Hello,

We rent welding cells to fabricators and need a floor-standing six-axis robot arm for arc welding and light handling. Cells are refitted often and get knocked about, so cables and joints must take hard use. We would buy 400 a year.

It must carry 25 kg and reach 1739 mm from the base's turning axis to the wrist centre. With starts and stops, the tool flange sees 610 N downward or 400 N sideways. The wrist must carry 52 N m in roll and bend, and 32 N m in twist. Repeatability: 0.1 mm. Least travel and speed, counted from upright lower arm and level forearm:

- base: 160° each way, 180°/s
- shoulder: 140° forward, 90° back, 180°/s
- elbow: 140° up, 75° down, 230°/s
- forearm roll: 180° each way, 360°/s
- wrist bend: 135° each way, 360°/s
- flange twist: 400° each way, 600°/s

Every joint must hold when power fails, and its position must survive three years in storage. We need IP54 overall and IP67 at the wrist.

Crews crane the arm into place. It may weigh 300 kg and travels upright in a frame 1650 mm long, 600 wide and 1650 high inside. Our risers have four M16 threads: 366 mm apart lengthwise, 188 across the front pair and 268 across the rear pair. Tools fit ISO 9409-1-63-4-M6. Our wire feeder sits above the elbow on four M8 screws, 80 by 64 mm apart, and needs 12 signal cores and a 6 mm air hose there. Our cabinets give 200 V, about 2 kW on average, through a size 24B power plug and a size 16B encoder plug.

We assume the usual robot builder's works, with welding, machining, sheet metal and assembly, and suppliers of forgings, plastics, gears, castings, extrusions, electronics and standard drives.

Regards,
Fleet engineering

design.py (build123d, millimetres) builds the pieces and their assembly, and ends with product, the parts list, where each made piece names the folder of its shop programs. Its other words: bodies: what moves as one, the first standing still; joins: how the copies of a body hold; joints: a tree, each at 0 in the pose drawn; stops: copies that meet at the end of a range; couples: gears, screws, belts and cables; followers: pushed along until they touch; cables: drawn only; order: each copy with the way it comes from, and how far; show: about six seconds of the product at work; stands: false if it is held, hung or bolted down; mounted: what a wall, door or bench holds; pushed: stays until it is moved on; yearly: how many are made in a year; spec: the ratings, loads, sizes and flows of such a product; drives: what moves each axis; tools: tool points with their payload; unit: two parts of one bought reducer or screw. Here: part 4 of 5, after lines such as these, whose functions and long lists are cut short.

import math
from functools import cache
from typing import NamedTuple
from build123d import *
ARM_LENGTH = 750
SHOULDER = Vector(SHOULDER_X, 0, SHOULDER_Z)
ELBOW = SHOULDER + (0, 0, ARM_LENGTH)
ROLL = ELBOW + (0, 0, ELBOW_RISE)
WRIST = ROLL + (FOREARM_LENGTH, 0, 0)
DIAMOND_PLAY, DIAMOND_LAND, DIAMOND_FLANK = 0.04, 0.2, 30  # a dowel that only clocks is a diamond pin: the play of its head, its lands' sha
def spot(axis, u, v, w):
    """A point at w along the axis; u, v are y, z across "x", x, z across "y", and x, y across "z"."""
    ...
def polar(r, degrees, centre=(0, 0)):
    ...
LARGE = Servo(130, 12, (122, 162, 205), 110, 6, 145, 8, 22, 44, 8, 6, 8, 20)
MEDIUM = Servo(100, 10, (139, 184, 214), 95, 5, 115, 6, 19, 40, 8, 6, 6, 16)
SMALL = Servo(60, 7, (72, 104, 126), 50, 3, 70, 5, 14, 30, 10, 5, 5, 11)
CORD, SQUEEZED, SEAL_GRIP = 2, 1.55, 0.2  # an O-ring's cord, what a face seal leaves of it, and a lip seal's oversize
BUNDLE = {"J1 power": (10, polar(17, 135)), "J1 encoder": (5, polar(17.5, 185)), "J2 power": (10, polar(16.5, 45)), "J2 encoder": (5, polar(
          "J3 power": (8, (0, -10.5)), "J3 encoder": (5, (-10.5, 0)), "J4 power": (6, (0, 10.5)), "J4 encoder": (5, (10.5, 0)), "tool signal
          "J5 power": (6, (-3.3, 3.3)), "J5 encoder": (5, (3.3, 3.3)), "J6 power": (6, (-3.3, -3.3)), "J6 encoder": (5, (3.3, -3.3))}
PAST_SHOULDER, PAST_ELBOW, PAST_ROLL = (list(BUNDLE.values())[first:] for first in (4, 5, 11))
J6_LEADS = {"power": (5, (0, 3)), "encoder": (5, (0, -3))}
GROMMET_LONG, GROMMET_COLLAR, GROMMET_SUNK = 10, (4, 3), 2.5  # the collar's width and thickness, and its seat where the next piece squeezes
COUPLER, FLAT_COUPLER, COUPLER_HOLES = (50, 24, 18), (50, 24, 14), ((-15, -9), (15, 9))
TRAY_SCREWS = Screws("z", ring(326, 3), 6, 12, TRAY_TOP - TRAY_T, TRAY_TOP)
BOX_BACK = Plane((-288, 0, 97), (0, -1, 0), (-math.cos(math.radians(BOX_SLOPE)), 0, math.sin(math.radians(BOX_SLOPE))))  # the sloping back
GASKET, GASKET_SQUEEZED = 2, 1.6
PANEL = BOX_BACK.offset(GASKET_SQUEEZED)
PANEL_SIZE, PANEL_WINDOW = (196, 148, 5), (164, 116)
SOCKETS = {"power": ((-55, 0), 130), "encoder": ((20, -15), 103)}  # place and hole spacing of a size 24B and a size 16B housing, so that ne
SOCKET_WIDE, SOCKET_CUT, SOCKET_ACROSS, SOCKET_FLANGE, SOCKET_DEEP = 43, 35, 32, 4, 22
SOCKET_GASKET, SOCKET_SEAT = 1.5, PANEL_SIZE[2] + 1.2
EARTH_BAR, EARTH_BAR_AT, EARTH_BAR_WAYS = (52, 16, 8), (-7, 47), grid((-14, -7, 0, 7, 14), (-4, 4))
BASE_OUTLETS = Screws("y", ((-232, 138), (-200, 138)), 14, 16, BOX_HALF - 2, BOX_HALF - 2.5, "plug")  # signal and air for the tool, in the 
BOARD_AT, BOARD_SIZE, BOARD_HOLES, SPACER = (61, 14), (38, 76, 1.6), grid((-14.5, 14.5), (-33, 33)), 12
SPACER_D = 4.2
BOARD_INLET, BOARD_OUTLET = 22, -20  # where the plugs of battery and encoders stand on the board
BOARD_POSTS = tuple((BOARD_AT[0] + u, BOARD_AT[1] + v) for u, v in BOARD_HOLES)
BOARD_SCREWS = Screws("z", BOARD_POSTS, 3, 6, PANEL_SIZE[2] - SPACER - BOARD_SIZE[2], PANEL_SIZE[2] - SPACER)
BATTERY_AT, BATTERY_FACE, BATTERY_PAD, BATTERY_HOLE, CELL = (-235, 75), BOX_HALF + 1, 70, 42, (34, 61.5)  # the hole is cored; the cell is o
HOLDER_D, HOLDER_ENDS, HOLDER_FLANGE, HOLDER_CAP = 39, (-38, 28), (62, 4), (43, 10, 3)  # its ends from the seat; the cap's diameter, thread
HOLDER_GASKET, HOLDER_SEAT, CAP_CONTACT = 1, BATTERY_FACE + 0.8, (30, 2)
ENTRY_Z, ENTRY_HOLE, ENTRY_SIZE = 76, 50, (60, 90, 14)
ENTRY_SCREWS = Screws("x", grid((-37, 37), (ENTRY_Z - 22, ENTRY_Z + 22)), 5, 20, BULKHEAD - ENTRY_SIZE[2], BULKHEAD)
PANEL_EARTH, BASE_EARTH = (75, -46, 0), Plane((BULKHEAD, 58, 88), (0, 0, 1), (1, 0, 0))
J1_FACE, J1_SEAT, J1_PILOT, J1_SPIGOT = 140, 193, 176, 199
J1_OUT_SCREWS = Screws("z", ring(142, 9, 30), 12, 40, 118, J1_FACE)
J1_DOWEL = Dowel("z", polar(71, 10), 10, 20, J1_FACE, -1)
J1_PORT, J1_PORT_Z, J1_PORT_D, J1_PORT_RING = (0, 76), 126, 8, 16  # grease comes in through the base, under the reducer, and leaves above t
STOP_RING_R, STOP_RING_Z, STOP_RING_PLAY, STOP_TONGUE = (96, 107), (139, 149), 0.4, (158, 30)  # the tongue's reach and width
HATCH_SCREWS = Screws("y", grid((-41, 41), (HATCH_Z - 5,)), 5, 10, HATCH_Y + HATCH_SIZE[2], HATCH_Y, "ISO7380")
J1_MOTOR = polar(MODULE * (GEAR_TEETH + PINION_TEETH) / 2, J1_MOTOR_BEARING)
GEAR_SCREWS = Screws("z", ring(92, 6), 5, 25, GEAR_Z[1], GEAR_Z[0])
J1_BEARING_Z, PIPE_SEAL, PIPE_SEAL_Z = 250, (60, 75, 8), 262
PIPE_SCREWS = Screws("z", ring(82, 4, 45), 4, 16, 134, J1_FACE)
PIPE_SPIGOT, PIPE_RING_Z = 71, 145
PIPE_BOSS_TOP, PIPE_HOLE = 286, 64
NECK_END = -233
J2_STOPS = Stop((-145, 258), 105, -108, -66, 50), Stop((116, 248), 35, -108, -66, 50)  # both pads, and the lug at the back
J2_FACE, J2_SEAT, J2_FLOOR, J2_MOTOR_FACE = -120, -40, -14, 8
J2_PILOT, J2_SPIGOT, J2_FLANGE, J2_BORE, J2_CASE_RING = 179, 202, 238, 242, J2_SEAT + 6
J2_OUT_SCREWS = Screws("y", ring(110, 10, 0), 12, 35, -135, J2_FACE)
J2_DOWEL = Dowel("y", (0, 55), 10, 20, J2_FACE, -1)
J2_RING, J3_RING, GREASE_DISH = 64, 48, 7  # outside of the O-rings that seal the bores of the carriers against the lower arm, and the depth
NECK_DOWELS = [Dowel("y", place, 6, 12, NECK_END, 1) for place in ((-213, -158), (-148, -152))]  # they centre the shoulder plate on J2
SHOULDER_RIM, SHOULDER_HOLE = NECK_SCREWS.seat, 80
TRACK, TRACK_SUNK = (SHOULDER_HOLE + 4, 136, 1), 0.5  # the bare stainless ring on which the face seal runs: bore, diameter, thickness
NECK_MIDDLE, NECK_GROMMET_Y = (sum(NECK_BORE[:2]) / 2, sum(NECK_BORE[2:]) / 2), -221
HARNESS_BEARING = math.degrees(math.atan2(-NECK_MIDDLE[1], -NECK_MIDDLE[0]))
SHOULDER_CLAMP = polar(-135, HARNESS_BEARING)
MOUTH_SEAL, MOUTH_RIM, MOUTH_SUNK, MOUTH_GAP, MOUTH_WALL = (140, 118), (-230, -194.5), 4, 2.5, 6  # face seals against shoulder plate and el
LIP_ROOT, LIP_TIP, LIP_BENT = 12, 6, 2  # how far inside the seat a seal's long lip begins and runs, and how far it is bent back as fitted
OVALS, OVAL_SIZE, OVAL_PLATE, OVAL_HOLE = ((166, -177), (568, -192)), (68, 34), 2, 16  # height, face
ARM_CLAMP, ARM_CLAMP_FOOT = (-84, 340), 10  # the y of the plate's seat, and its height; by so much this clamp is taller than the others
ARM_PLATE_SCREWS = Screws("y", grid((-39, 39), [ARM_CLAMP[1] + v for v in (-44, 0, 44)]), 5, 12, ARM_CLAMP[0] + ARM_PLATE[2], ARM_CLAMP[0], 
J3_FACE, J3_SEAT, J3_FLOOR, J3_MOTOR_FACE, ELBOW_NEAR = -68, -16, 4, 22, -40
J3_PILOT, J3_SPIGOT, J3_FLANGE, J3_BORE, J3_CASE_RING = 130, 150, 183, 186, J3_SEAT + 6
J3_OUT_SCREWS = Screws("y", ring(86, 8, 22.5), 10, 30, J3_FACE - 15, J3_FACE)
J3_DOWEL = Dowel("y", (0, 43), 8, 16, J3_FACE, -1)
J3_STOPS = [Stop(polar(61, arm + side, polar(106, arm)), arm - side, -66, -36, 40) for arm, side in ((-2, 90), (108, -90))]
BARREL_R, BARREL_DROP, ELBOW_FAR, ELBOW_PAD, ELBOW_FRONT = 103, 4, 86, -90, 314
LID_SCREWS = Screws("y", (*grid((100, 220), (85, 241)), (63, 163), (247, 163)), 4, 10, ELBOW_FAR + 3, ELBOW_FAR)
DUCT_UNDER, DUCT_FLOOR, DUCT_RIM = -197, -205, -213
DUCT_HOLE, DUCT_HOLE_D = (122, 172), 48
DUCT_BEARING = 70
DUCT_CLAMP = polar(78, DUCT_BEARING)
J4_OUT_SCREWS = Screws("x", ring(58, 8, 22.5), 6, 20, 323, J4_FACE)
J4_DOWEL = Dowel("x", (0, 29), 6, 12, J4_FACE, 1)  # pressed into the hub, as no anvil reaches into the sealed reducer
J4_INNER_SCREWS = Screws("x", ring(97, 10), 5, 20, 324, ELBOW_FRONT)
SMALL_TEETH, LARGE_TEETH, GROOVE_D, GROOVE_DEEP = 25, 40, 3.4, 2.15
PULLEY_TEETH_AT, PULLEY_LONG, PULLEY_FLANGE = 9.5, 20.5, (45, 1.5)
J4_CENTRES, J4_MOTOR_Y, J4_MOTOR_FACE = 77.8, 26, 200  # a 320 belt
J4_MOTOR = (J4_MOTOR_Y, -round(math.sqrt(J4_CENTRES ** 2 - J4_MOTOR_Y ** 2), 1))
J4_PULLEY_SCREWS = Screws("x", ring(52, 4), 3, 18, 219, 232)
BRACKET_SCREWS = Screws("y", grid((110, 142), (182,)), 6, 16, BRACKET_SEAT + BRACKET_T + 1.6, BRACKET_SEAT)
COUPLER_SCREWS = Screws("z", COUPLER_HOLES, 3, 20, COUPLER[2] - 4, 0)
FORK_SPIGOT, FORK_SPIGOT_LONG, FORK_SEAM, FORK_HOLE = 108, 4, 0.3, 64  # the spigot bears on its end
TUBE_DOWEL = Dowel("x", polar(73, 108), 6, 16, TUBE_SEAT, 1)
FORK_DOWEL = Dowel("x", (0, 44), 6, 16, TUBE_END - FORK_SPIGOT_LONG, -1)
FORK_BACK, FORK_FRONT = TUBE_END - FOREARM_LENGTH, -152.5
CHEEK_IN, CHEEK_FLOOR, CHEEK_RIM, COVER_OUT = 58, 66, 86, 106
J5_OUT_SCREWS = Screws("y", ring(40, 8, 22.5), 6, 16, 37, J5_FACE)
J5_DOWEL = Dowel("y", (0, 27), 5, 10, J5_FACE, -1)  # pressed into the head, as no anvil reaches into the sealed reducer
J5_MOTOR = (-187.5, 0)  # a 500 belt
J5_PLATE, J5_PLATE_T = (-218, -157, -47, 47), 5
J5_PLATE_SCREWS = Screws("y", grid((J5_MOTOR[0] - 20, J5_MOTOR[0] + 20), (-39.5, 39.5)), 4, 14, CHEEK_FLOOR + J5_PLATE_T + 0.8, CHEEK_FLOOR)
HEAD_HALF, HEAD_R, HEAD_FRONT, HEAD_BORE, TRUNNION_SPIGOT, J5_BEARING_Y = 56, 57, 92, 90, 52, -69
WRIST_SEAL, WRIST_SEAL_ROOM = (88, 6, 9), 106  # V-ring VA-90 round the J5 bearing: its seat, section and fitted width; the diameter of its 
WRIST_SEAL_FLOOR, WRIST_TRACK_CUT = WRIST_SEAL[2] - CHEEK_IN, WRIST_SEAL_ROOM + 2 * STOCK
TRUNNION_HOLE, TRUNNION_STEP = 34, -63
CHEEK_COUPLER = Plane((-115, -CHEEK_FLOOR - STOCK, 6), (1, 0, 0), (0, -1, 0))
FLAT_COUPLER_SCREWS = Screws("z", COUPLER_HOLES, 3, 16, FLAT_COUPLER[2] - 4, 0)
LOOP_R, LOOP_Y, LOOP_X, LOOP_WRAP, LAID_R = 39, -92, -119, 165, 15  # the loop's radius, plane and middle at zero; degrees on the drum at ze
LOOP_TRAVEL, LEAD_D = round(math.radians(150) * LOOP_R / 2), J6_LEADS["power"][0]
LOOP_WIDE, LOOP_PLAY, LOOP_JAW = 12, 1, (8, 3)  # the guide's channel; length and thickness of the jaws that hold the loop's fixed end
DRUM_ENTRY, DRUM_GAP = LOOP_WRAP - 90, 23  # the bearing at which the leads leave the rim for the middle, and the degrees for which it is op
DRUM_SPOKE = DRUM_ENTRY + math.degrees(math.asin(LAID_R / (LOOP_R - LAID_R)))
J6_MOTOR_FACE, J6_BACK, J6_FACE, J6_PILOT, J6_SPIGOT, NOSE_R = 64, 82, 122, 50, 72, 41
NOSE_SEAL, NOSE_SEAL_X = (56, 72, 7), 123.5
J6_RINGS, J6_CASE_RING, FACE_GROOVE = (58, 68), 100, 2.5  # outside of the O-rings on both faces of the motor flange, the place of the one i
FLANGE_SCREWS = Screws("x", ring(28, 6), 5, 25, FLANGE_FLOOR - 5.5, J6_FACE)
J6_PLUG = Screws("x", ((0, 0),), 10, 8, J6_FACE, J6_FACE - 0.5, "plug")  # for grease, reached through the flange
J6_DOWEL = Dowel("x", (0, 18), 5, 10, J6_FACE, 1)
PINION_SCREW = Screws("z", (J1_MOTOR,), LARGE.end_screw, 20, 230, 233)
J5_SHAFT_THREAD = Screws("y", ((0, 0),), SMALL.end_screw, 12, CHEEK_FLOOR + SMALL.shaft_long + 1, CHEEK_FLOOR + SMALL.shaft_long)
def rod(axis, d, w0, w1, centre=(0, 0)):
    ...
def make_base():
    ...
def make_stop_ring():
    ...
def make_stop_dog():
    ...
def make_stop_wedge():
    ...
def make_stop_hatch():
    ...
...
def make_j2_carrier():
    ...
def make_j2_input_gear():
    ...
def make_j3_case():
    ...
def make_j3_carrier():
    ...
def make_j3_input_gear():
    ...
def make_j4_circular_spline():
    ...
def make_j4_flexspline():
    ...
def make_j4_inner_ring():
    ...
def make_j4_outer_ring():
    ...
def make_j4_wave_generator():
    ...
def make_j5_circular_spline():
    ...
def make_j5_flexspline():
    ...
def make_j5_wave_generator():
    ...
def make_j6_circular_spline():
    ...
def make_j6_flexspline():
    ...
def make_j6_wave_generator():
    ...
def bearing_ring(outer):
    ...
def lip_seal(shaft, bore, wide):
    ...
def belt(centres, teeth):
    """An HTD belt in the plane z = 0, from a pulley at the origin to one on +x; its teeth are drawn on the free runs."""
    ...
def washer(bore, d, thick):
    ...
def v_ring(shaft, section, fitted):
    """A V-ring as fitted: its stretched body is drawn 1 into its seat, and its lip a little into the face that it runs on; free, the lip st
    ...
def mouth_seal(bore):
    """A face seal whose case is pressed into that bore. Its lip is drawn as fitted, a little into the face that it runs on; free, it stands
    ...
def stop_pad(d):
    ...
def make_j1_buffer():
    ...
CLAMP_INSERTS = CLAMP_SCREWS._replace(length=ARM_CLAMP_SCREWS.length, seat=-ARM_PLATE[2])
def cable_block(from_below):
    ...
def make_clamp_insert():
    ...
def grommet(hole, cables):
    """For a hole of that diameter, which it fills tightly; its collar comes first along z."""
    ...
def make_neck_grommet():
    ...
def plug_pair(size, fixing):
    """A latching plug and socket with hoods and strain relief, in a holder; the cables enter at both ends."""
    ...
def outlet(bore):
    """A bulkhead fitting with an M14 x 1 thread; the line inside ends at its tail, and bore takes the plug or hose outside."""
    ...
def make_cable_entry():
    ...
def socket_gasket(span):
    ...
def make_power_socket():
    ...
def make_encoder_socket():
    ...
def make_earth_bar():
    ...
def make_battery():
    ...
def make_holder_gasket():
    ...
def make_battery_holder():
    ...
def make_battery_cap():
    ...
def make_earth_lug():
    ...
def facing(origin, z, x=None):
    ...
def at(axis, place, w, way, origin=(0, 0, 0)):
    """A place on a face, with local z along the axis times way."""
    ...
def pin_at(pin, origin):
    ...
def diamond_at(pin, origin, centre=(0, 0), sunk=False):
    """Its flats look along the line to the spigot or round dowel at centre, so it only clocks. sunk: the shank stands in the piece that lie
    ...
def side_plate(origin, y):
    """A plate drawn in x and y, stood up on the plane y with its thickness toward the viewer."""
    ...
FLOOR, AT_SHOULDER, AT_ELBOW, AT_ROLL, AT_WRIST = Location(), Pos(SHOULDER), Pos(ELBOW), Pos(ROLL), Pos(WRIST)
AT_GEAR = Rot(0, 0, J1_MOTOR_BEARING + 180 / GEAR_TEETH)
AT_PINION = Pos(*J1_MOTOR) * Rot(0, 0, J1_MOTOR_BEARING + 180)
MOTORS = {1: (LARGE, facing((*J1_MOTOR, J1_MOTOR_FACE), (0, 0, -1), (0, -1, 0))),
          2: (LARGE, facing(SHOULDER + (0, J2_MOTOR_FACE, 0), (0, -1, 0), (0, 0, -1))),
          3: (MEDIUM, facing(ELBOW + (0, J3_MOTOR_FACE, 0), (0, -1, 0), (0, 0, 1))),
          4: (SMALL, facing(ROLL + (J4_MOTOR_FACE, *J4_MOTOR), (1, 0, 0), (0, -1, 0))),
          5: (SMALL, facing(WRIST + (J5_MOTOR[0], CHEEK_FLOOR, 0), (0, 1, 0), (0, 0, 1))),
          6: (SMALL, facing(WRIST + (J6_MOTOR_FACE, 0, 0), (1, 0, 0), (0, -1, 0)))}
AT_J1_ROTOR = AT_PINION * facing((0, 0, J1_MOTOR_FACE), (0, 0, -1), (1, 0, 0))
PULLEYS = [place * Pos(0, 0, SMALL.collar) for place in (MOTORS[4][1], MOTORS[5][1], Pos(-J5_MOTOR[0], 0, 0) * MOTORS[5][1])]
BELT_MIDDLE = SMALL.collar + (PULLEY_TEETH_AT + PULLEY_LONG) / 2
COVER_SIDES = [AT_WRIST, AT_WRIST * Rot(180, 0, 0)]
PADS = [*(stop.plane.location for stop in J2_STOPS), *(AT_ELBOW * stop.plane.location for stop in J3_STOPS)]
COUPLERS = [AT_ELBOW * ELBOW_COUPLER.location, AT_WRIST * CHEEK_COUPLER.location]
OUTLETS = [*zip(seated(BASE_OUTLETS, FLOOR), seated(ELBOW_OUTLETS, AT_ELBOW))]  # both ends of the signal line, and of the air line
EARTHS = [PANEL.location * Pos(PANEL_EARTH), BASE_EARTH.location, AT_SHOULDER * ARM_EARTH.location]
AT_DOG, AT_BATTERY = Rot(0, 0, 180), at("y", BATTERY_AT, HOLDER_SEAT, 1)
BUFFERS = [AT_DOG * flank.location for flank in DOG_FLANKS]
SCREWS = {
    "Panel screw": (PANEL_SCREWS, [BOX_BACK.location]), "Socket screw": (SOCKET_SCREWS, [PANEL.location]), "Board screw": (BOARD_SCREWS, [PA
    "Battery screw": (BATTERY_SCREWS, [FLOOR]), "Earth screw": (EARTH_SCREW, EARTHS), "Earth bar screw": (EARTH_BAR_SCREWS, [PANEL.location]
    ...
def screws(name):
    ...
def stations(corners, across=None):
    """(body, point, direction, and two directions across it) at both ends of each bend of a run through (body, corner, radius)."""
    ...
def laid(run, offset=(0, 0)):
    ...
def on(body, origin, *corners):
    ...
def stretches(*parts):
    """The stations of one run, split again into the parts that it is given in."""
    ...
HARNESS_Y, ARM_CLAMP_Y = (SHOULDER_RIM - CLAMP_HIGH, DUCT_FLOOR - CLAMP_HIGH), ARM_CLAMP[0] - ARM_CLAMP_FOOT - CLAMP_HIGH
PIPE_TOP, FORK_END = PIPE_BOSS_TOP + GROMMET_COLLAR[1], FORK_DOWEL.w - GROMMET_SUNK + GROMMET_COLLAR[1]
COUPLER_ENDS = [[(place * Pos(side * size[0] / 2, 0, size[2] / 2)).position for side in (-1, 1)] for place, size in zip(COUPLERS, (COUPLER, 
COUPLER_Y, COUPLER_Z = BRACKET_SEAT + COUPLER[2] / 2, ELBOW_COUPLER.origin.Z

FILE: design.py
# a loop on the tray under the drum gives J1 its slack; J2 and J3 each twist the length between two clamps
BASE_RUN, TURRET_RUN, SHOULDER_RUN, ARM_RUN, DUCT_RUN, ELBOW_RUN = stretches(
    on("base", (0, 0, ENTRY_Z), (ENTRY_SCREWS.seat - 6, 0, 0, 0), (-62, 0, 0, 60), (15, -122, 0, 60), (128, -75, 0, 60), (128, 118, 0, 70), (0, 118, 0, 55), (0, 0, 0, 52), (0, 0, 64, 0))
    + on("turret", (0, 0, 0), (0, 0, PIPE_TOP, 0)),
    on("turret", (0, 0, 0), (0, 0, 366, 37), (-77, 0, 366, 37), (-77, 0, 286, 37), (-39, -72, 275, 40)) + on("turret", SHOULDER, (NECK_MIDDLE[0], -170, NECK_MIDDLE[1], 100)),
    on("turret", SHOULDER, (NECK_MIDDLE[0], HARNESS_Y[0], NECK_MIDDLE[1], 36), (0, HARNESS_Y[0], 0, 45)),
    on("lower arm", SHOULDER, (0, -166, 0, 45), (0, -158, 85, 80), (0, -120, 190, 150), (0, ARM_CLAMP_Y, ARM_CLAMP[1] - 50, 300), (0, ARM_CLAMP_Y, ARM_CLAMP[1] + 50, 300), (0, -142, 600, 300), (0, -131, ARM_LENGTH, 45)),
    on("elbow", ELBOW, (0, HARNESS_Y[1], 0, 45), (*spot("y", *polar(122, DUCT_BEARING), HARNESS_Y[1]), 60), (DUCT_HOLE[0] - 8, HARNESS_Y[1], DUCT_HOLE[1] - 6, 36),
       (*spot("y", *DUCT_HOLE, -130), 60), (*spot("y", *DUCT_HOLE, -80), 0)),
    on("elbow", ELBOW, (*spot("y", *DUCT_HOLE, -55), 40), (77, 0, COUPLER_Z, 40), (78, COUPLER_Y, COUPLER_Z, 23), (*(COUPLER_ENDS[0][0] - ELBOW), 0)))
TO_SHOULDER = BASE_RUN + TURRET_RUN + SHOULDER_RUN
TO_ELBOW = TO_SHOULDER + ARM_RUN + DUCT_RUN
# from the coupler through the J4 sleeve; one turn in the tube gives J4 its slack
ROLL_RUN = stations([*on("elbow", COUPLER_ENDS[0][1], (0, 0, 0, 0), (24, 0, 0, 23)), *on("elbow", ROLL, (172, 0, 0, 24), (200, 0, 0, 0)),
                     *on("forearm", ROLL, (352, 0, 0, 26), *((380 + 22 * k, *polar(45, 60 * k), 28) for k in range(6)), (518, 0, 0, 26), (FORK_END, 0, 0, 0))])

def round_bend(body, centre, r, start, end):
    """Two corners that lead the J6 leads round that centre, from one bearing to the other."""
    step = (end - start) / 4
    return [(body, WRIST + spot("y", *polar(r / math.cos(math.radians(step)), start + k * step, centre), LOOP_Y), r) for k in (1, 3)]


# the leads of the J6 motor, from the trunnion's grommet through the drum, round it, round the loop, through the guide's jaw and down to the coupler
TURN_R = math.hypot(LOOP_R - CHEEK_COUPLER.origin.Z, LOOP_Y - COUPLER_ENDS[1][1].Y) / 2
TURN_X = LOOP_X + LOOP_TRAVEL + LOOP_JAW[0] + TURN_R
BEND_RUN = stations([*on("head", WRIST, (0, -57, 0, 0), (0, LOOP_Y, 0, LAID_R + 3)), *round_bend("head", polar(LOOP_R - LAID_R, DRUM_ENTRY), LAID_R, DRUM_SPOKE + 90, DRUM_ENTRY),
                     *round_bend("forearm", (0, 0), LOOP_R, DRUM_ENTRY, -90), *round_bend("forearm", (LOOP_X, 0), LOOP_R, -90, -270),
                     *on("forearm", WRIST, (TURN_X, LOOP_Y, LOOP_R, TURN_R), (TURN_X, COUPLER_ENDS[1][1].Y, CHEEK_COUPLER.origin.Z, TURN_R)), ("forearm", COUPLER_ENDS[1][1], 0)],
                    spot("y", *polar(1, DRUM_SPOKE - 90), 0))
BEND_RUN = [[(body, p, -way, -a, b) for body, p, way, a, b in corner[::-1]] for corner in BEND_RUN[::-1]]


def across(corner, point):
    """The frame of the bundle at a point of the straight before that corner."""
    _, _, way, first, _ = corner[0]
    return facing(point, way, first)


def against(cables):
    """Their places as seen from the other end."""
    return [(d, (u, -v)) for d, (u, v) in cables]


def plug_mouth(joint, which, side):
    """The middle of a face of a motor's plug: toward the "shaft" or the "back", at its "side" or on "top"."""
    motor, place = MOTORS[joint]
    _, x1, y0, y1, z0, z1 = plug_box(motor, which)
    x, y, z = x1 - motor.plug / 2, (y0 + y1) / 2, (z0 + z1) / 2
    return (place * Pos({"shaft": (x, y, z1), "back": (x, y, z0), "side": (x, y0, z), "top": (x1, y, z)}[side])).position


SOCKET_BACK = SOCKET_SEAT - SOCKET_DEEP


FINISH = {"power": "orange rubber", "encoder": "green rubber", "signal": "grey rubber", "air": "blue rubber", "earth": "yellow rubber"}


def cable(name, run, straight=0, corners=(), start=(), places=BUNDLE):
    """One cable in its place along a run, then straight on, and by its own (body, corner)s to its end."""
    d, offset = places[name]
    through = [*start, *laid(run, offset)]
    if corners:
        owner, point, way = through[-1]
        through += laid(stations([(owner, point, 0), (owner, Vector(point) + Vector(way) * straight, 3.1 * d), *((b, c, 3.1 * d) for b, c in corners)])[1:])
    return {"d": d, "finish": FINISH[name.split()[-1]], "through": [p for k, p in enumerate(through) if k == 0 or math.dist(p[1], through[k - 1][1]) > 0.1]}


def from_panel(u, v, level=SOCKET_BACK):
    return [["base", [round(c, 2) for c in PANEL.from_local_coords((u, v, level))], [round(c, 4) for c in -PANEL.z_dir]]]


def from_socket(name):
    (u, v), _ = SOCKETS[name.split()[1]]
    return from_panel(u, v + 12 * (int(name[1]) - 3.5))


def motor_cable(joint, which, run, side, straight, corners, start=None):
    name, end, body = f"J{joint} {which}", plug_mouth(joint, which, side), run[-1][0][0]
    return cable(name, run, straight, [(body, c) for c in (*corners(end), end)], from_socket(name) if start is None else start)


def tool_line(name, ends):
    """From its fitting in the base to its fitting in the elbow."""
    first, last = ((place * Pos(0, 0, -BASE_OUTLETS.length)).position for place in ends)
    entry = Vector(laid(BASE_RUN[:1], BUNDLE[name][1])[0][1])
    start = laid(stations([("base", c, 20) for c in (first, first - (0, 30, 0), entry - (62, 0, 0), entry)])[:-1])
    return cable(name, TO_ELBOW, 22, [("elbow", c) for c in ((last.X + 6, -25, last.Z + 6), last - (0, 40, 0), last)], start)


def to_cheek(name, x, y, rise, side):
    end = COUPLER_ENDS[1][0] + (0, 0, side * 3.5)
    x += WRIST.X + J5_MOTOR[0]
    return cable(name, ROLL_RUN, 12, [("forearm", c) for c in (WRIST + (-228, y, rise), (x, y - 6, WRIST.Z + 48), (x, end.Y, WRIST.Z + 48), (x, end.Y, end.Z), end)])


def j6_lead(which, side):
    end = plug_mouth(6, which, side)
    return cable(which, BEND_RUN, end.Y - BEND_RUN[-1][0][1].Y, [("head", end)], places=J6_LEADS)


# Supply, all from the amplifiers in the cabinet, through the two sockets of the base:
#   motors   3 x 200 V PWM, one amplifier each: J1, J2 20 A rated, 48 A peak (4 x 2.5 mm2, six 70 A contacts); J3 12 A, 29 A (4 x 1.5 mm2, three 40 A contacts);
#            J4 to J6 2.5 A, 9 A (4 x 0.5 mm2, past the cheek 4 x 0.34 mm2, nine 10 A contacts)
#   brakes   24 V DC, 0.3 to 0.8 A each, from the cabinet's brake outputs, on a pair in each power cable (twelve 10 A contacts); they close when it is off
#   encoders 5 V, 0.15 A each, a serial pair to each amplifier, and 3.6 V from the battery board, whose lead joins them at the encoder socket (30 of 40 contacts, with the screens)
#   earth    from the frame of the power socket by 6 mm2 to the earth bar; from there a core in each power cable to its motor and the link that carries it,
#            and 2.5 mm2 each to connector plate, base and lower arm
#   tool     12 x 0.14 mm2 for 24 V signals, and a 6 mm air hose, from the base to the elbow
#   stop     the buttons of cabinet and pendant take the torque off all six amplifiers and cut the brake supply; the arm has no fan and no other sensor
# All cables are torsion cables for 360 degrees a metre each way, held on both sides of each joint by a clamp or a tight grommet.
# Those of J5 and J6 part at the coupler in the elbow, where the J4 belt passes over them. The J6 motor is plugged on the bench, and its leads are drawn through the trunnion
# and the drum, and laid in their guide, to the coupler in the cheek. The J4 motor is plugged outside the window, on its service loops.
# The sleeve round the bundle, and the earth cores between the power cables and the earth bar, are not drawn
CABLES = [
    motor_cable(1, "power", BASE_RUN, "shaft", 12, lambda e: [e - (0, 0, 12)]),
    motor_cable(1, "encoder", BASE_RUN, "top", 10, lambda e: [(e.X, 34, 335), (e.X, 34, e.Z)]),
    motor_cable(2, "power", BASE_RUN, "shaft", 26, lambda e: [(42, 28, 336), (e.X, 32, e.Z)]),
    motor_cable(2, "encoder", BASE_RUN, "top", 20, lambda e: [(45, 22, 318), (e.X, 30, 352), (e.X, e.Y, 352)]),
    motor_cable(3, "power", TO_ELBOW, "shaft", 30, lambda e: [ELBOW + (52, -10, 150), ELBOW + (32, 52, 125), (e.X, 46, e.Z)]),
    motor_cable(3, "encoder", TO_ELBOW, "shaft", 21, lambda e: [ELBOW + (35, -30, 175), ELBOW + (8, 52, 120), (e.X, 56, e.Z)]),
    motor_cable(4, "power", TO_ELBOW, "back", 28, lambda e: [ELBOW + (215, -50, 172), ELBOW + (215, -45, 104), ELBOW + (108, -40, 112), (ELBOW.X + 108, e.Y, e.Z)]),
    motor_cable(4, "encoder", TO_ELBOW, "shaft", 17, lambda e: [ELBOW + (232, -62, 180), ELBOW + (232, -58, 116), ELBOW + (150, -28, 122), e + (22, 0, 0)]),
    *(cable(name, TO_ELBOW + ELBOW_RUN, start=from_socket(name)) for name in list(BUNDLE)[-4:]),
    motor_cable(5, "power", ROLL_RUN, "side", 12, lambda e: [(WRIST.X - 228, e.Y, e.Z)], ()),
    motor_cable(5, "encoder", ROLL_RUN, "shaft", 12, lambda e: [(WRIST.X - 228, 2, e.Z), (e.X, 0, e.Z)], ()),
    to_cheek("J6 power", -3, -14, 46, -1), to_cheek("J6 encoder", 5, -24, 42, 1), j6_lead("power", "back"), j6_lead("encoder", "shaft"),
    *map(tool_line, ("tool signal", "tool air"), OUTLETS)]


def panel_lead(d, finish, *corners):
    return {"d": d, "finish": finish, "through": laid(stations([("base", PANEL.from_local_coords(c), 3.2 * d) for c in corners]))}


def barrel(lug, *off):
    """Points in line with the barrel of an earth lug, that far from its mouth."""
    return [(EARTHS[lug] * Pos(-17 - s, 0, -3)).position for s in off]


def into_socket(which, u, v):
    """The last two corners of a lead that ends at that contact."""
    (x, y), _ = SOCKETS[which]
    return [(x + u, y + v, level) for level in (LEAD_LEVEL, SOCKET_BACK)]


def into_bar(way, start):
    return [(EARTH_BAR_AT[0] + EARTH_BAR_WAYS[way][0], EARTH_BAR_AT[1] + EARTH_BAR_WAYS[way][1], level) for level in (start, -EARTH_BAR[2])]


def battery_lead(finish, side):
    """From the end of the holder, in a service loop under the cables, to its plug on the board."""
    first, plug = (AT_BATTERY * Pos(0, 0, HOLDER_ENDS[0])).position + (side * 1.25, 0, -10), (BOARD_AT[0] + side * 1.25, BOARD_AT[1] - BOARD_INLET)
    corners = [first, first + (0, -8, 0), (first.X, first.Y - 8, 29), (first.X + 30, 0, 29), (first.X + 10, -plug[0], 29), *(PANEL.from_local_coords((*plug, level)) for level in (LEAD_LEVEL, BOARD_TOP))]
    return {"d": 1.8, "finish": finish, "through": laid(stations([("base", c, 6) for c in corners]))}


BOARD_TOP, LEAD_LEVEL = BOARD_SCREWS.seat, -40
CABLES += [battery_lead("red rubber", -1), battery_lead("black rubber", 1),
           panel_lead(4, "grey rubber", (BOARD_AT[0], BOARD_AT[1] - BOARD_OUTLET, BOARD_TOP), (BOARD_AT[0], BOARD_AT[1] - BOARD_OUTLET, LEAD_LEVEL), *into_socket("encoder", 10, 36)),
           panel_lead(4, FINISH["earth"], *into_bar(0, LEAD_LEVEL)[::-1], *into_socket("power", 4, 50)),
           panel_lead(3, FINISH["earth"], *map(PANEL.to_local_coords, barrel(0, 0, 13)), (PANEL_EARTH[0] - 30, PANEL_EARTH[1], -50), *into_bar(8, -50)),
           panel_lead(3, FINISH["earth"], *map(PANEL.to_local_coords, (*barrel(1, 0, 19), Vector(-205, 58, 52))), *into_bar(2, -60)),
           cable("arm earth", TO_SHOULDER, 14, [("lower arm", c) for c in (SHOULDER + (-16, -175, -22), *barrel(2, 17, 0))], from_panel(*into_bar(4, 0)[1]))]

if __name__ == "__main__":
    servo = {m: [f(m) for f in (servo_case, servo_rotor, servo_brake, servo_encoder)] for m in (LARGE, MEDIUM, SMALL)}
    inner, outer, clamp, insert, pulley, pulley_flange = bearing_ring(False), bearing_ring(True), cable_block(False), make_clamp_insert(), make_pulley(), make_pulley_flange()
    earth_lug, oval_plate, wrist_cover, large_ring = make_earth_lug(), make_oval_plate(), make_wrist_cover(), o_ring(LARGE.pilot)
    j1_buffer, j2_pad, j3_pad, signal_outlet, air_outlet = make_j1_buffer(), stop_pad(J2_STOPS[0].d), stop_pad(J3_STOPS[0].d), outlet(11), outlet(6)
    (power_at, power_span), (encoder_at, encoder_span) = SOCKETS.values()
    gasket_level, about = (PANEL_SIZE[2] + SOCKET_SEAT - SOCKET_GASKET) / 2, Rot(180, 0, 0)
    bearings = [Pos(0, 0, J1_BEARING_Z), at("y", (0, 0), J5_BEARING_Y, 1, WRIST)]
    assembly = Compound(children=[
        FLOOR * make_base(),  # Base-1
        BOX_BACK.offset((GASKET_SQUEEZED - GASKET) / 2).location * make_panel_gasket(),  # Panel gasket-1
        PANEL.location * make_connector_plate(),  # Connector plate-1
        PANEL.location * Pos(*power_at, gasket_level) * socket_gasket(power_span),  # Power socket gasket-1
        PANEL.location * Pos(*encoder_at, gasket_level) * socket_gasket(encoder_span),  # Encoder socket gasket-1
        PANEL.location * Pos(*power_at, SOCKET_SEAT) * make_power_socket(),  # Power socket-1
        PANEL.location * Pos(*encoder_at, SOCKET_SEAT) * make_encoder_socket(),  # Encoder socket-1
        PANEL.location * Pos(*EARTH_BAR_AT) * make_earth_bar(),  # Earth bar-1
        *[place * signal_outlet for place in OUTLETS[0]],  # Signal outlet
        *[place * air_outlet for place in OUTLETS[1]],  # Air outlet
        *[PANEL.location * at("z", p, PANEL_SIZE[2], -1) * washer(3, SPACER_D, SPACER) for p in BOARD_POSTS],  # Board spacer
        PANEL.location * Pos(*BOARD_AT, BOARD_SCREWS.joint) * Rot(180, 0, 0) * make_battery_board(),  # Battery board-1
        at("y", BATTERY_AT, (BATTERY_FACE + HOLDER_SEAT - HOLDER_GASKET) / 2, 1) * make_holder_gasket(),  # Holder gasket-1
        AT_BATTERY * make_battery_holder(),  # Battery holder-1
        AT_BATTERY * Pos(0, 0, HOLDER_ENDS[1] - CELL[1]) * make_battery(),  # Battery-1
        AT_BATTERY * make_battery_cap(),  # Battery cap-1
        AT_BATTERY * rod("z", CAP_CONTACT[0], HOLDER_ENDS[1], HOLDER_ENDS[1] + CAP_CONTACT[1]),  # Cap contact-1
        AT_BATTERY * Pos(0, 0, HOLDER_ENDS[1] + SQUEEZED / 2) * o_ring(HOLDER_D, True),  # Cap O-ring-1
        Pos(0, 0, TRAY_SCREWS.seat) * make_base_tray(),  # Base tray-1
        *[place * earth_lug for place in EARTHS],  # Earth lug
        across(BASE_RUN[0], (ENTRY_SCREWS.seat, 0, ENTRY_Z)) * make_cable_entry(),  # Cable entry-1
        Pos(0, 0, STOP_RING_Z[0]) * make_stop_ring(),  # Stop ring-1
        FLOOR * make_stop_wedge(),  # Stop wedge-1
        AT_DOG * make_stop_dog(),  # Stop dog-1
        *[place * j1_buffer for place in BUFFERS],  # J1 buffer
        side_plate((0, 0, 0), HATCH_SCREWS.seat) * make_stop_hatch(),  # Stop hatch-1
        Pos(*J1_PORT, J1_FACE - SQUEEZED / 2) * o_ring(J1_PORT_RING, True),  # Port O-ring-1
        FLOOR * make_j1_carrier(),  # J1 carrier-1
        FLOOR * make_j1_case(),  # J1 case-1
        AT_GEAR * make_j1_input_sleeve(),  # J1 input sleeve-1
        Pos(0, 0, 199) * o_ring(J1_SPIGOT),  # J1 O-ring-1
        diamond_at(J1_DOWEL, (0, 0, 0)),  # J1 dowel-1
        FLOOR * make_cable_pipe(),  # Cable pipe-1
        Pos(0, 0, PIPE_RING_Z) * o_ring(PIPE_SPIGOT),  # Pipe O-ring-1
        AT_GEAR * make_centre_gear(),  # Centre gear-1
        *[place * inner for place in bearings],  # Bearing inner ring
        *[place * outer for place in bearings],  # Bearing outer ring
        at("z", (0, 0), PIPE_SEAL_Z + PIPE_SEAL[2], -1) * lip_seal(*PIPE_SEAL),  # Pipe seal-1
        AT_PINION * make_pinion(),  # Pinion-1
        Pos(*J1_MOTOR, PINION_SCREW.seat) * washer(9, 28, 3),  # Pinion washer-1
        FLOOR * make_turret(),  # Turret-1
        across(BASE_RUN[-1], (0, 0, PIPE_TOP)) * about * grommet(PIPE_HOLE, against(BUNDLE.values())),  # Turret grommet-1
        across(SHOULDER_RUN[0], SHOULDER + spot("y", *NECK_MIDDLE, NECK_GROMMET_Y + GROMMET_LONG)) * make_neck_grommet(),  # Neck grommet-1
        *[MOTORS[k][1] * servo[LARGE][0] for k in (1, 2)],  # Large motor stator
        *[place * servo[LARGE][1] for place in (AT_J1_ROTOR, MOTORS[2][1])],  # Large motor rotor
        *[MOTORS[k][1] * servo[LARGE][2] for k in (1, 2)],  # Large motor brake
        *[MOTORS[k][1] * servo[LARGE][3] for k in (1, 2)],  # Large motor encoder
        *[MOTORS[k][1] * Pos(0, 0, 2.4) * large_ring for k in (1, 2)],  # Large motor O-ring
        AT_SHOULDER * make_j2_case(),  # J2 case-1
        AT_SHOULDER * make_j2_carrier(),  # J2 carrier-1
        AT_SHOULDER * make_j2_input_gear(),  # J2 input gear-1
        at("y", (0, 0), J2_CASE_RING, 1, SHOULDER) * o_ring(J2_SPIGOT),  # J2 O-ring-1
        diamond_at(J2_DOWEL, SHOULDER),  # J2 dowel-1
        *[place * j2_pad for place in PADS[:2]],  # Stop pad
        *[place * j3_pad for place in PADS[2:]],  # Elbow stop pad
        side_plate(SHOULDER, NECK_END) * make_shoulder_plate(),  # Shoulder plate-1
        pin_at(NECK_DOWELS[0], SHOULDER),  # Neck dowel-1
        diamond_at(NECK_DOWELS[1], SHOULDER, NECK_DOWELS[0].place),  # Neck diamond dowel-1
        side_plate(SHOULDER, NECK_END - TRACK_SUNK + TRACK[2]) * make_seal_track(),  # Seal track-1
        AT_SHOULDER * make_shoulder_cover(),  # Shoulder cover-1
        side_plate(SHOULDER, SHOULDER_RIM) * Pos(*SHOULDER_CLAMP) * Rot(0, 0, HARNESS_BEARING + 90) * clamp,  # Harness clamp-1
        side_plate(ELBOW, DUCT_FLOOR) * Pos(*DUCT_CLAMP) * Rot(0, 0, DUCT_BEARING + 90) * clamp,  # Harness clamp-2
        side_plate(SHOULDER + (0, 0, ARM_CLAMP[1]), ARM_CLAMP[0]) * cable_block(True),  # Arm clamp-1
        side_plate(SHOULDER, ARM_PLATE_SCREWS.seat) * make_clamp_plate(),  # Clamp plate-1
        across(SHOULDER_RUN[1], SHOULDER + spot("y", *SHOULDER_CLAMP, HARNESS_Y[0])) * insert,  # Clamp insert-1
        across(DUCT_RUN[1], ELBOW + spot("y", *DUCT_CLAMP, HARNESS_Y[1])) * insert,  # Clamp insert-2
        across(ARM_RUN[4], SHOULDER + (0, ARM_CLAMP_Y, ARM_CLAMP[1])) * insert,  # Clamp insert-3
        AT_SHOULDER * make_lower_arm(),  # Lower arm-1
        at("y", (0, 0), MOUTH_RIM[0] + MOUTH_SUNK, -1, SHOULDER) * mouth_seal(MOUTH_SEAL[0]),  # Shoulder seal-1
        at("y", (0, 0), MOUTH_RIM[1] + MOUTH_SUNK, -1, ELBOW) * mouth_seal(MOUTH_SEAL[1]),  # Elbow seal-1
        at("y", (0, 0), J2_FACE - SQUEEZED / 2, 1, SHOULDER) * o_ring(J2_RING, True),  # J2 face O-ring-1
        at("y", (0, 0), J3_FACE - SQUEEZED / 2, 1, ELBOW) * o_ring(J3_RING, True),  # J3 face O-ring-1
        *[side_plate(SHOULDER + (0, 0, z), y) * oval_plate for z, y in OVALS],  # Oval plate
        AT_ELBOW * make_elbow_housing(),  # Elbow housing-1
        AT_ELBOW * make_j3_case(),  # J3 case-1
        AT_ELBOW * make_j3_carrier(),  # J3 carrier-1
        AT_ELBOW * make_j3_input_gear(),  # J3 input gear-1
        at("y", (0, 0), J3_CASE_RING, 1, ELBOW) * o_ring(J3_SPIGOT),  # J3 O-ring-1
        diamond_at(J3_DOWEL, ELBOW),  # J3 dowel-1
        MOTORS[3][1] * servo[MEDIUM][0],  # Elbow motor stator-1
        MOTORS[3][1] * servo[MEDIUM][1],  # Elbow motor rotor-1
        MOTORS[3][1] * servo[MEDIUM][2],  # Elbow motor brake-1
        MOTORS[3][1] * servo[MEDIUM][3],  # Elbow motor encoder-1
        MOTORS[3][1] * Pos(0, 0, 2.4) * o_ring(MEDIUM.pilot),  # Elbow motor O-ring-1
        AT_ELBOW * make_elbow_motor_cover(),  # Elbow motor cover-1
        side_plate(ELBOW, LID_SCREWS.seat) * make_elbow_lid(),  # Elbow lid-1
        across(DUCT_RUN[-1], ELBOW + spot("y", *DUCT_HOLE, ELBOW_PAD + GROMMET_SUNK - GROMMET_COLLAR[1])) * grommet(DUCT_HOLE_D, PAST_ELBOW),  # Grommet-1
        COUPLERS[0] * plug_pair(COUPLER, COUPLER_SCREWS),  # Coupler-1
        COUPLERS[1] * plug_pair(FLAT_COUPLER, FLAT_COUPLER_SCREWS),  # Cheek coupler-1
        AT_ELBOW * make_elbow_duct(),  # Elbow duct-1
        AT_ELBOW * make_elbow_cover(),  # Elbow cover-1
        *[MOTORS[k][1] * servo[SMALL][0] for k in (4, 5, 6)],  # Wrist motor stator
        *[MOTORS[k][1] * servo[SMALL][1] for k in (4, 5, 6)],  # Wrist motor rotor
        *[MOTORS[k][1] * servo[SMALL][2] for k in (4, 5, 6)],  # Wrist motor brake
        *[MOTORS[k][1] * servo[SMALL][3] for k in (4, 5, 6)],  # Wrist motor encoder
        *[place * pulley for place in PULLEYS],  # Pulley
        *[place * Pos(0, 0, PULLEY_LONG) * pulley_flange for place in PULLEYS],  # Pulley flange
        AT_ELBOW * make_j4_motor_bracket(),  # J4 motor bracket-1
        *[at("y", p, BRACKET_SCREWS.seat, -1, ELBOW) * washer(6.4, 12, 1.6) for p in BRACKET_SCREWS.places],  # Bracket washer
        facing(ROLL + (J4_MOTOR_FACE + BELT_MIDDLE, 0, 0), (1, 0, 0), (0, *J4_MOTOR)) * belt(math.hypot(*J4_MOTOR), (LARGE_TEETH, SMALL_TEETH)),  # J4 belt-1
        AT_ROLL * make_j4_pulley(),  # J4 pulley-1

        AT_ROLL * make_j4_circular_spline(),  # J4 circular spline-1
        AT_ROLL * make_j4_flexspline(),  # J4 flexspline-1
        AT_ROLL * make_j4_wave_generator(),  # J4 wave generator-1
        diamond_at(J4_DOWEL, ROLL, sunk=True),  # J4 dowel-1
        AT_ROLL * make_j4_inner_ring(),  # J4 inner ring-1
        AT_ROLL * make_j4_outer_ring(),  # J4 outer ring-1
        AT_ROLL * make_j4_hub(),  # J4 hub-1
        AT_ROLL * make_j4_sleeve(),  # J4 sleeve-1
        AT_ROLL * make_forearm_tube(),  # Forearm tube-1
        *[pin_at(pin, ROLL) for pin in (TUBE_DOWEL, FORK_DOWEL)],  # Forearm dowel
        across(ROLL_RUN[-1], ROLL + (FORK_END, 0, 0)) * about * grommet(FORK_HOLE, against(PAST_ROLL)),  # Tube grommet-1
        AT_WRIST * make_fork(),  # Fork-1
        facing(WRIST + (FORK_FRONT, 0, 0), (1, 0, 0), (0, 1, 0)) * make_fork_plate(),  # Fork plate-1
        *[place * wrist_cover for place in COVER_SIDES],  # Wrist cover
        side_plate(WRIST, CHEEK_FLOOR + J5_PLATE_T) * make_j5_motor_plate(),  # J5 motor plate-1
        *[at("y", p, J5_PLATE_SCREWS.seat, -1, WRIST) * washer(4.3, 9, 0.8) for p in J5_PLATE_SCREWS.places],  # J5 plate washer
        facing(WRIST + (0, CHEEK_FLOOR + BELT_MIDDLE, 0), (0, 1, 0), (-1, 0, 0)) * belt(-J5_MOTOR[0], (SMALL_TEETH, SMALL_TEETH)),  # J5 belt-1
        AT_WRIST * make_j5_circular_spline(),  # J5 circular spline-1
        AT_WRIST * make_j5_flexspline(),  # J5 flexspline-1
        AT_WRIST * make_j5_wave_generator(),  # J5 wave generator-1
        diamond_at(J5_DOWEL, WRIST, sunk=True),  # J5 dowel-1
        AT_WRIST * make_wrist_head(),  # Wrist head-1
        at("y", (0, 0), WRIST_SEAL_FLOOR, -1, WRIST) * v_ring(*WRIST_SEAL),  # Wrist seal-1
        AT_WRIST * make_trunnion(),  # Trunnion-1
        AT_WRIST * make_lead_drum(),  # Lead drum-1
        AT_WRIST * make_lead_guide(),  # Lead guide-1
        across(BEND_RUN[-1], WRIST + (0, TRUNNION_STEP - GROMMET_COLLAR[1], 0)) * grommet(TRUNNION_HOLE, J6_LEADS.values()),  # Trunnion grommet-1
        AT_WRIST * make_j6_motor_flange(),  # J6 motor flange-1
        AT_WRIST * make_j6_circular_spline(),  # J6 circular spline-1
        AT_WRIST * make_j6_flexspline(),  # J6 flexspline-1
        AT_WRIST * make_j6_wave_generator(),  # J6 wave generator-1
        diamond_at(J6_DOWEL, WRIST),  # J6 dowel-1
        at("x", (0, 0), J6_MOTOR_FACE + SQUEEZED / 2, 1, WRIST) * o_ring(J6_RINGS[0], True),  # J6 motor O-ring-1
        at("x", (0, 0), J6_BACK + SQUEEZED / 2, 1, WRIST) * o_ring(J6_RINGS[1], True),  # J6 face O-ring-1
        at("x", (0, 0), J6_CASE_RING, 1, WRIST) * o_ring(J6_SPIGOT),  # J6 O-ring-1
        AT_WRIST * make_nose(),  # Nose-1
        at("x", (0, 0), NOSE_SEAL_X + NOSE_SEAL[2], -1, WRIST) * lip_seal(*NOSE_SEAL),  # Nose seal-1
        AT_WRIST * make_tool_flange(),  # Tool flange-1
        *screws("Panel screw"),  # Panel screw
        *screws("Socket screw"),  # Socket screw
        *screws("Board screw"),  # Board screw
        *screws("Battery screw"),  # Battery screw
        *screws("Earth screw"),  # Earth screw
        *screws("Entry screw"),  # Entry screw
        *screws("J1 carrier screw"),  # J1 carrier screw
        *screws("J1 case screw"),  # J1 case screw
        *screws("J1 motor screw"),  # J1 motor screw
        *screws("Pipe screw"),  # Pipe screw
        *screws("Gear screw"),  # Gear screw
        *screws("Pinion screw"),  # Pinion screw
        *screws("J1 grease plug"),  # J1 grease plug
        *screws("J2 case screw"),  # J2 case screw
        *screws("J2 carrier screw"),  # J2 carrier screw
        *screws("J2 motor screw"),  # J2 motor screw
        *screws("J2 gear screw"),  # J2 gear screw
        *screws("J2 grease plug"),  # J2 grease plug
        *screws("J2 pad screw"),  # J2 pad screw
        *screws("Neck screw"),  # Neck screw
        *screws("Shoulder cover screw"),  # Shoulder cover screw
        *screws("Shoulder clamp screw"),  # Shoulder clamp screw
        *screws("Lower oval screw"),  # Lower oval screw
        *screws("Upper oval screw"),  # Upper oval screw
        *screws("J3 case screw"),  # J3 case screw
        *screws("J3 carrier screw"),  # J3 carrier screw
        *screws("J3 motor screw"),  # J3 motor screw
        *screws("J3 gear screw"),  # J3 gear screw
        *screws("J3 grease plug"),  # J3 grease plug
        *screws("J3 pad screw"),  # J3 pad screw
        *screws("Motor cover screw"),  # Motor cover screw
        *screws("Lid screw"),  # Lid screw
        *screws("Bracket screw"),  # Bracket screw
        *screws("Duct screw"),  # Duct screw
        *screws("Elbow cover screw"),  # Elbow cover screw
        *screws("Duct clamp screw"),  # Duct clamp screw
        *screws("J4 case screw"),  # J4 case screw
        *screws("J4 hub screw"),  # J4 hub screw
        *screws("J4 motor screw"),  # J4 motor screw
        *screws("J4 pulley screw"),  # J4 pulley screw
        *screws("Tube screw"),  # Tube screw
        *screws("Pulley screw"),  # Pulley screw
        *screws("Fork screw"),  # Fork screw
        *screws("Drain screw"),  # Drain screw
        *screws("Fork plate screw"),  # Fork plate screw
        *screws("Wrist cover screw"),  # Wrist cover screw
        *screws("J5 case screw"),  # J5 case screw
        *screws("J5 output screw"),  # J5 output screw
        *screws("J5 motor screw"),  # J5 motor screw
        *screws("J5 plate screw"),  # J5 plate screw
        *screws("Trunnion screw"),  # Trunnion screw
        *screws("J6 case screw"),  # J6 case screw
        *screws("J6 motor screw"),  # J6 motor screw
        *screws("J6 cam screw"),  # J6 cam screw
        *screws("Nose screw"),  # Nose screw
        *screws("Flange screw"),  # Flange screw
        *screws("Earth bar screw"),  # Earth bar screw
        *screws("Base grease plug"),  # Base grease plug
        *screws("Arm clamp screw"),  # Arm clamp screw
        *screws("Lower hub plug"),  # Lower hub plug
        *screws("Upper hub plug"),  # Upper hub plug
        *screws("Lower tie plug"),  # Lower tie plug
        *screws("Upper tie plug"),  # Upper tie plug
        *screws("Coupler screw"),  # Coupler screw
        *screws("J6 grease plug"),  # J6 grease plug
        *screws("Tray screw"),  # Tray screw
        *screws("Well plug"),  # Well plug
        *screws("Cone plug"),  # Cone plug
        *screws("Hatch screw"),  # Hatch screw
        *screws("Dog screw"),  # Dog screw
        *screws("Buffer screw"),  # Buffer screw
        *screws("Wedge screw"),  # Wedge screw
        *screws("Grease outlet plug"),  # Grease outlet plug
        *screws("Clamp plate screw"),  # Clamp plate screw
        *screws("J4 outer ring screw"),  # J4 outer ring screw
        *screws("J4 inner ring screw"),  # J4 inner ring screw
        *screws("Cheek coupler screw"),  # Cheek coupler screw
        *screws("Lead guide screw"),  # Lead guide screw
        *screws("Lead drum screw"),  # Lead drum screw
    ])


# ================================================================ product
BLUE, IRON, CAST, BAR = "#2f6cb6 paint", "ductile iron", "aluminium A356", "aluminium 6061-T6"


def made(name, material, finish, **words):
    return {name: {"folder": name.lower().replace(" ", "_"), "material": material, "finish": finish, **words}}


def threads(*groups, through=None):
    return [{"male": False, "d": s.size, "pitch": s.pitch, "from": list(spot(s.axis, *p, s.joint)), "to": list(spot(s.axis, *p, s.threaded if through is None else through))} for s in groups for p in s.places]


def unit(bought, finish, **parts):
    """The parts of one bought unit: name = grams, or (grams, the screws that go into it)."""
    parts = {name.replace("_", " "): part if isinstance(part, tuple) else (part,) for name, part in parts.items()}
    return {name: {"bought": bought, "finish": finish, "material": "steel", "grams": part[0], **({"threads": threads(*part[1:])} if part[1:] else {})} for name, part in parts.items()}


def rubber(name, bought, material="rubber NBR", finish="black rubber"):
    return {name: {"bought": bought, "material": material, "finish": finish}}


def face_seal(name, bore):
    fitted = MOUTH_SUNK + MOUTH_GAP
    return rubber(name, f"axial face seal {bore - 2 * LIP_ROOT} x {bore} NBR with a greased V lip, {fitted + LIP_BENT} high free, {fitted} +-1.3 fitted")


def cap_thread(male):
    return [{"male": male, "d": HOLDER_D, "pitch": 1.5, "from": [0, 0, HOLDER_ENDS[1]], "to": [0, 0, HOLDER_ENDS[1] - HOLDER_CAP[1] - 3 * male]}]


# Every screw is set with medium threadlocker, plugs with thread sealant, and the arm's covers and lids are bedded in liquid gasket; none of these is a piece
PAINTED_OVER = ("Lower oval screw", "Upper oval screw", "J2 pad screw", "J3 pad screw", "Panel screw", "Lid screw", "Motor cover screw", "Fork plate screw", "Wrist cover screw", "Nose screw",
                "Clamp plate screw")


def screw_piece(name, s):
    if s.kind == "plug":
        return {"bought": "screw plug DIN 906 M10x1", "finish": "zinc steel", "material": "steel", "threads": [{"male": True, "d": s.size, "pitch": s.pitch, "from": [0, 0, 0], "to": [0, 0, -s.length]}]}
    return {"bought": f"{s.kind} M{s.size}x{s.length}", "finish": BLUE if name in PAINTED_OVER else "blackened steel"}


def diamond_piece(pin):
    return {"bought": f"diamond dowel pin {pin.d} x {pin.length}, hardened and ground, shank r6, head {pin.d - DIAMOND_PLAY:g}", "material": "steel", "finish": "steel"}


def fitting(bought):
    s = BASE_OUTLETS
    return {"bought": bought, "material": "brass", "finish": "nickel", "threads": [{"male": True, "d": s.size, "pitch": s.pitch, "from": [0, 0, 0], "to": [0, 0, -s.length]}]}


def every(name):
    group, frames = SCREWS[name]
    return [f"{name}-{k + 1}" for k in range(len(group.places) * len(frames))]


def copies(text):
    """Copies by name: a name without a number stands for its first copy, or for all of a group of screws."""
    return [c for name in text.split(", ") for c in ([name] if name[-1].isdigit() and name[-2] == "-" else every(name) if name in SCREWS else [name + "-1"])]


def motor(size, number):
    return ", ".join(f"{size} motor {part}-{number}" for part in ("stator", "brake", "encoder"))


def put(text, way=None, travel=60, **words):
    return {"put": [text] if text[0] == "@" else copies(text), **({"from": list(way), "travel": travel} if way else {}), **words}


def drive_in(name, only=slice(None), frame=0):
    group, frames = SCREWS[name]
    way = frames[frame] * Pos(spot(group.axis, 0, 0, -group.way))
    return {"put": every(name)[only], "from": [round(v, 4) for v in way.position - frames[frame].position], "travel": group.length + 10}


def fit_pads(pad, name):
    """A joint's two stop pads, each with its screws."""
    count = len(SCREWS[name][0].places)
    ways = [drive_in(name, slice(k * count, (k + 1) * count), k) for k in (0, 1)]
    return [step for k, way in enumerate(ways) for step in (put(f"{pad}-{k + 1}", way["from"], 20), way)]


def bench(name, *steps):
    return {"group": name, "steps": list(steps)}


def hinge(name, on, moves, point, axis, limits=None):
    return {"name": name, "type": "hinge", "on": on, "moves": moves, "at": list(point), "axis": list(axis), **({"range": list(limits)} if limits else {})}


OUT, IN = tuple(PANEL.z_dir), tuple(-PANEL.z_dir)
SERVO = "AC servo motor {} flange, 200 V, {}, with shaft seal, 24 V brake and absolute encoder"
HOLDER_LID = "screw cap of the panel holder, with its contact"

product = {
    "name": "Six-axis welding robot arm",
    "yearly": 400,
    "pieces": {
        **made("Base", IRON, BLUE), **made("Turret", IRON, BLUE), **made("Lower arm", IRON, BLUE),
        **made("Shoulder cover", CAST, BLUE), **made("Elbow housing", CAST, BLUE), **made("Elbow motor cover", CAST, BLUE), **made("Elbow duct", CAST, BLUE), **made("Elbow cover", CAST, BLUE),
        **made("Forearm tube", CAST, BLUE), **made("Fork", CAST, BLUE), **made("Wrist cover", CAST, BLUE), **made("Wrist head", CAST, BLUE),
        **made("Connector plate", "mild steel S235", BLUE), **made("Shoulder plate", "mild steel S235", BLUE), **made("Oval plate", "steel DC01", BLUE),
        **made("Elbow lid", "aluminium 5052-H32", BLUE), **made("Fork plate", "aluminium 5052-H32", BLUE), **made("Nose", BAR, BLUE),
        **made("J4 motor bracket", "mild steel S235", "zinc steel"), **made("J5 motor plate", "mild steel S235", "zinc steel"), **made("Pulley flange", "structural steel S355", "zinc steel"),
        # centre gear and pinion are finish hobbed in tempered steel and nitrided with no quench, so their teeth stay true
        **made("Cable pipe", "steel C45", "blackened steel"), **made("Centre gear", "nitriding steel 31CrMoV9", "steel"), **made("Pinion", "nitriding steel 31CrMoV9", "steel"),
        **made("Stop ring", "structural steel S355", "zinc steel"), **made("Stop wedge", "steel C45", "zinc steel"), **made("Stop dog", "alloy steel 42CrMo4", "zinc steel"),
        **made("Stop hatch", "steel DC01", BLUE), **made("Base tray", "galvanised steel DX51D", "zinc steel"), **made("Clamp plate", "mild steel S235", BLUE),
        **made("Seal track", "stainless steel 304", "stainless steel"), **made("Lead drum", "acetal (POM)", "white plastic"), **made("Lead guide", "acetal (POM)", "white plastic"),
        **made("Pulley", BAR, "aluminium"), **made("J4 pulley", BAR, "aluminium"), **made("J4 hub", BAR, "aluminium"), **made("J4 sleeve", BAR, "aluminium"), **made("J6 motor flange", BAR, "aluminium"),
        **made("Trunnion", "steel C45", "blackened steel"), **made("Tool flange", "steel C45", "nickel"), **made("Panel gasket", "rubber EPDM", "black rubber"), **made("Battery board", "FR4", "green plastic"),
        **unit(SERVO.format(130, "3 kW, 14.3 N m, 43 peak, 4500 rpm"), "black paint", Large_motor_stator=7700, Large_motor_rotor=(2700, shaft_thread(LARGE)), Large_motor_brake=1800, Large_motor_encoder=400),
        **unit(SERVO.format(100, "2 kW, 6.4 N m, 19.1 peak, 6000 rpm"), "black paint", Elbow_motor_stator=4200, Elbow_motor_rotor=(1300, shaft_thread(MEDIUM)), Elbow_motor_brake=1050, Elbow_motor_encoder=250),
        **unit(SERVO.format(60, "400 W, 1.27 N m, 4.4 peak, 6000 rpm"), "black paint", Wrist_motor_stator=870, Wrist_motor_rotor=(330, shaft_thread(SMALL)), Wrist_motor_brake=420, Wrist_motor_encoder=80),
        **unit("hollow cycloidal reducer size 120C, 36.75:1, 1176 N m, with main bearings for 3920 N m and seal", "blackened steel", J1_case=6800, J1_carrier=(11700, J1_OUT_SCREWS, PIPE_SCREWS), J1_input_sleeve=(900, GEAR_SCREWS)),
        **unit("cycloidal reducer size 160N, 125.21:1, 1600 N m, with main bearings and seal", "blackened steel", J2_case=7900, J2_carrier=(14200, J2_OUT_SCREWS), J2_input_gear=400),
        **unit("cycloidal reducer size 60N, 121:1, 600 N m, with main bearings and seal", "blackened steel", J3_case=3200, J3_carrier=(5700, J3_OUT_SCREWS), J3_input_gear=230),
        **unit("hollow strain wave reducer size 32, 50:1, for a separately carried output, sealed and greased for life", "steel", J4_circular_spline=1150, J4_flexspline=(550, J4_OUT_SCREWS), J4_wave_generator=(650, J4_PULLEY_SCREWS)),
        **unit("sealed crossed roller bearing RU 124 X with mounting holes, 80 x 165 x 22, C 33.1 kN, C0 50.9 kN", "steel", J4_inner_ring=(1100, J4_INNER_SCREWS), J4_outer_ring=1500),
        **unit("strain wave reducer size 25, 80:1, with input shaft and crossed roller bearing, sealed and greased for life", "steel", J5_circular_spline=850, J5_flexspline=(450, J5_OUT_SCREWS), J5_wave_generator=(250, J5_SHAFT_THREAD)),
        **unit("strain wave reducer size 20, 50:1, with crossed roller bearing", "steel", J6_circular_spline=560, J6_flexspline=(260, FLANGE_SCREWS, J6_PLUG), J6_wave_generator=160),
        **unit("sealed ball bearing 6814-2RS C3, 70 x 90 x 10", "steel", Bearing_inner_ring=65, Bearing_outer_ring=75),
        **rubber("J1 O-ring", "O-ring 195 x 2 NBR"), **rubber("J2 O-ring", "O-ring 198 x 2 NBR"), **rubber("J3 O-ring", "O-ring 146 x 2 NBR"),
        **rubber("Large motor O-ring", "O-ring 106 x 2 NBR"), **rubber("Elbow motor O-ring", "O-ring 91 x 2 NBR"), **rubber("Pipe O-ring", "O-ring 67 x 2 NBR"),
        **rubber("J2 face O-ring", "O-ring 60 x 2 NBR"), **rubber("J3 face O-ring", "O-ring 44 x 2 NBR"), **rubber("Port O-ring", "O-ring 12 x 2 NBR"),
        **rubber("J6 motor O-ring", "O-ring 54 x 2 NBR"), **rubber("J6 face O-ring", "O-ring 64 x 2 NBR"), **rubber("J6 O-ring", "O-ring 68 x 2 NBR"),
        **face_seal("Shoulder seal", MOUTH_SEAL[0]), **face_seal("Elbow seal", MOUTH_SEAL[1]), **rubber("Wrist seal", "V-ring seal VA-90 NBR, greased, bore 81 free for a seat of 88 to 93, 11 wide free, 9 +-1.2 fitted"),
        **rubber("Pipe seal", "radial shaft seal 60 x 75 x 8 NBR"), **rubber("Nose seal", "radial shaft seal 56 x 72 x 7 NBR"),
        **rubber("J4 belt", "timing belt HTD 320-5M-9", "rubber CR"), **rubber("J5 belt", "timing belt HTD 500-5M-9", "rubber CR"),
        **rubber("Stop pad", "polyurethane stop buffer 50 x 25, 90 Shore A, with a steel washer moulded in", "TPU", "#2f6cb6 plastic"),
        **rubber("Elbow stop pad", "polyurethane stop buffer 40 x 20, 90 Shore A, with a steel washer moulded in", "TPU", "#2f6cb6 plastic"),
        **rubber("J1 buffer", "polyurethane block buffer 32 x 36 x 50, 95 Shore A, with a steel base plate moulded in", "TPU", "yellow plastic"),
        **rubber("Power socket gasket", "flange gasket for a size 24B housing"), **rubber("Encoder socket gasket", "flange gasket for a size 16B housing"),
        **rubber("Turret grommet", "slit grommet for 15 cables, for a 64 hole", "rubber EPDM"), **rubber("Neck grommet", "slit grommet for 11 cables, for a 42 x 34 hole", "rubber EPDM"),
        **rubber("Grommet", "slit grommet for 10 cables, for a 48 hole", "rubber EPDM"), **rubber("Tube grommet", "slit grommet for 4 cables, for a 64 hole", "rubber EPDM"),
        **rubber("Trunnion grommet", "slit grommet for 2 cables, for a 34 hole", "rubber EPDM"), **rubber("Clamp insert", "slit insert for 11 cables, for a cable block of bore 33", "rubber EPDM"),
        "Cable entry": {"bought": "split cable entry frame IP54 with gasket, grommets and strain relief", "material": "PA6", "finish": "black plastic"},
        "Harness clamp": {"bought": "split cable block, bore 33", "material": "PA6", "finish": "black plastic"},
        "Arm clamp": {"bought": "split cable block, bore 33, on a foot with two M5 inserts", "material": "PA6", "finish": "black plastic", "threads": threads(CLAMP_INSERTS)},
        "Coupler": {"bought": "keyed and latched motor coupler 250 V 10 A for two power and two encoder cables, with strain relief, in a screw-on holder", "material": "PA6", "finish": "black plastic", "grams": 35},
        "Cheek coupler": {"bought": "keyed and latched motor coupler 250 V 10 A for one power and one encoder cable, with strain relief, in a screw-on holder", "material": "PA6", "finish": "black plastic", "grams": 22},
        "Power socket": {"bought": "heavy-duty modular bulkhead connector size 24B with two locking levers, earthed frame, 6 contacts of 70 A, 3 of 40 A and 24 of 10 A", "material": "aluminium", "finish": "grey paint", "grams": 380},
        "Encoder socket": {"bought": "heavy-duty bulkhead connector size 16B with two locking levers, keyed, with 40 crimp contacts of 10 A", "material": "aluminium", "finish": "grey paint", "grams": 220},
        "Earth bar": {"bought": "earth terminal bar, 10 ways to 6 mm2", "material": "brass", "finish": "brass"},
        "Signal outlet": fitting("M12 panel connector IP67, 12 poles, with M14 x 1 thread"), "Air outlet": fitting("push-in bulkhead union for 6 mm hose, M14 x 1"),
        "Battery": {"bought": "primary lithium battery ER34615, 3.6 V 19 Ah, size D, with built-in fuse", "material": "steel", "finish": "grey plastic", "grams": 110},
        "Battery holder": {"bought": "flanged panel holder IP65 for one size D, with a contact spring in its foot, a contact strip to its cap, two leads and keyed plug", "material": "PA6", "finish": "black plastic", "threads": cap_thread(True)},
        "Battery cap": {"bought": HOLDER_LID, "material": "PA6", "finish": "black plastic", "threads": cap_thread(False)}, "Cap contact": {"bought": HOLDER_LID, "material": "brass", "finish": "nickel"},
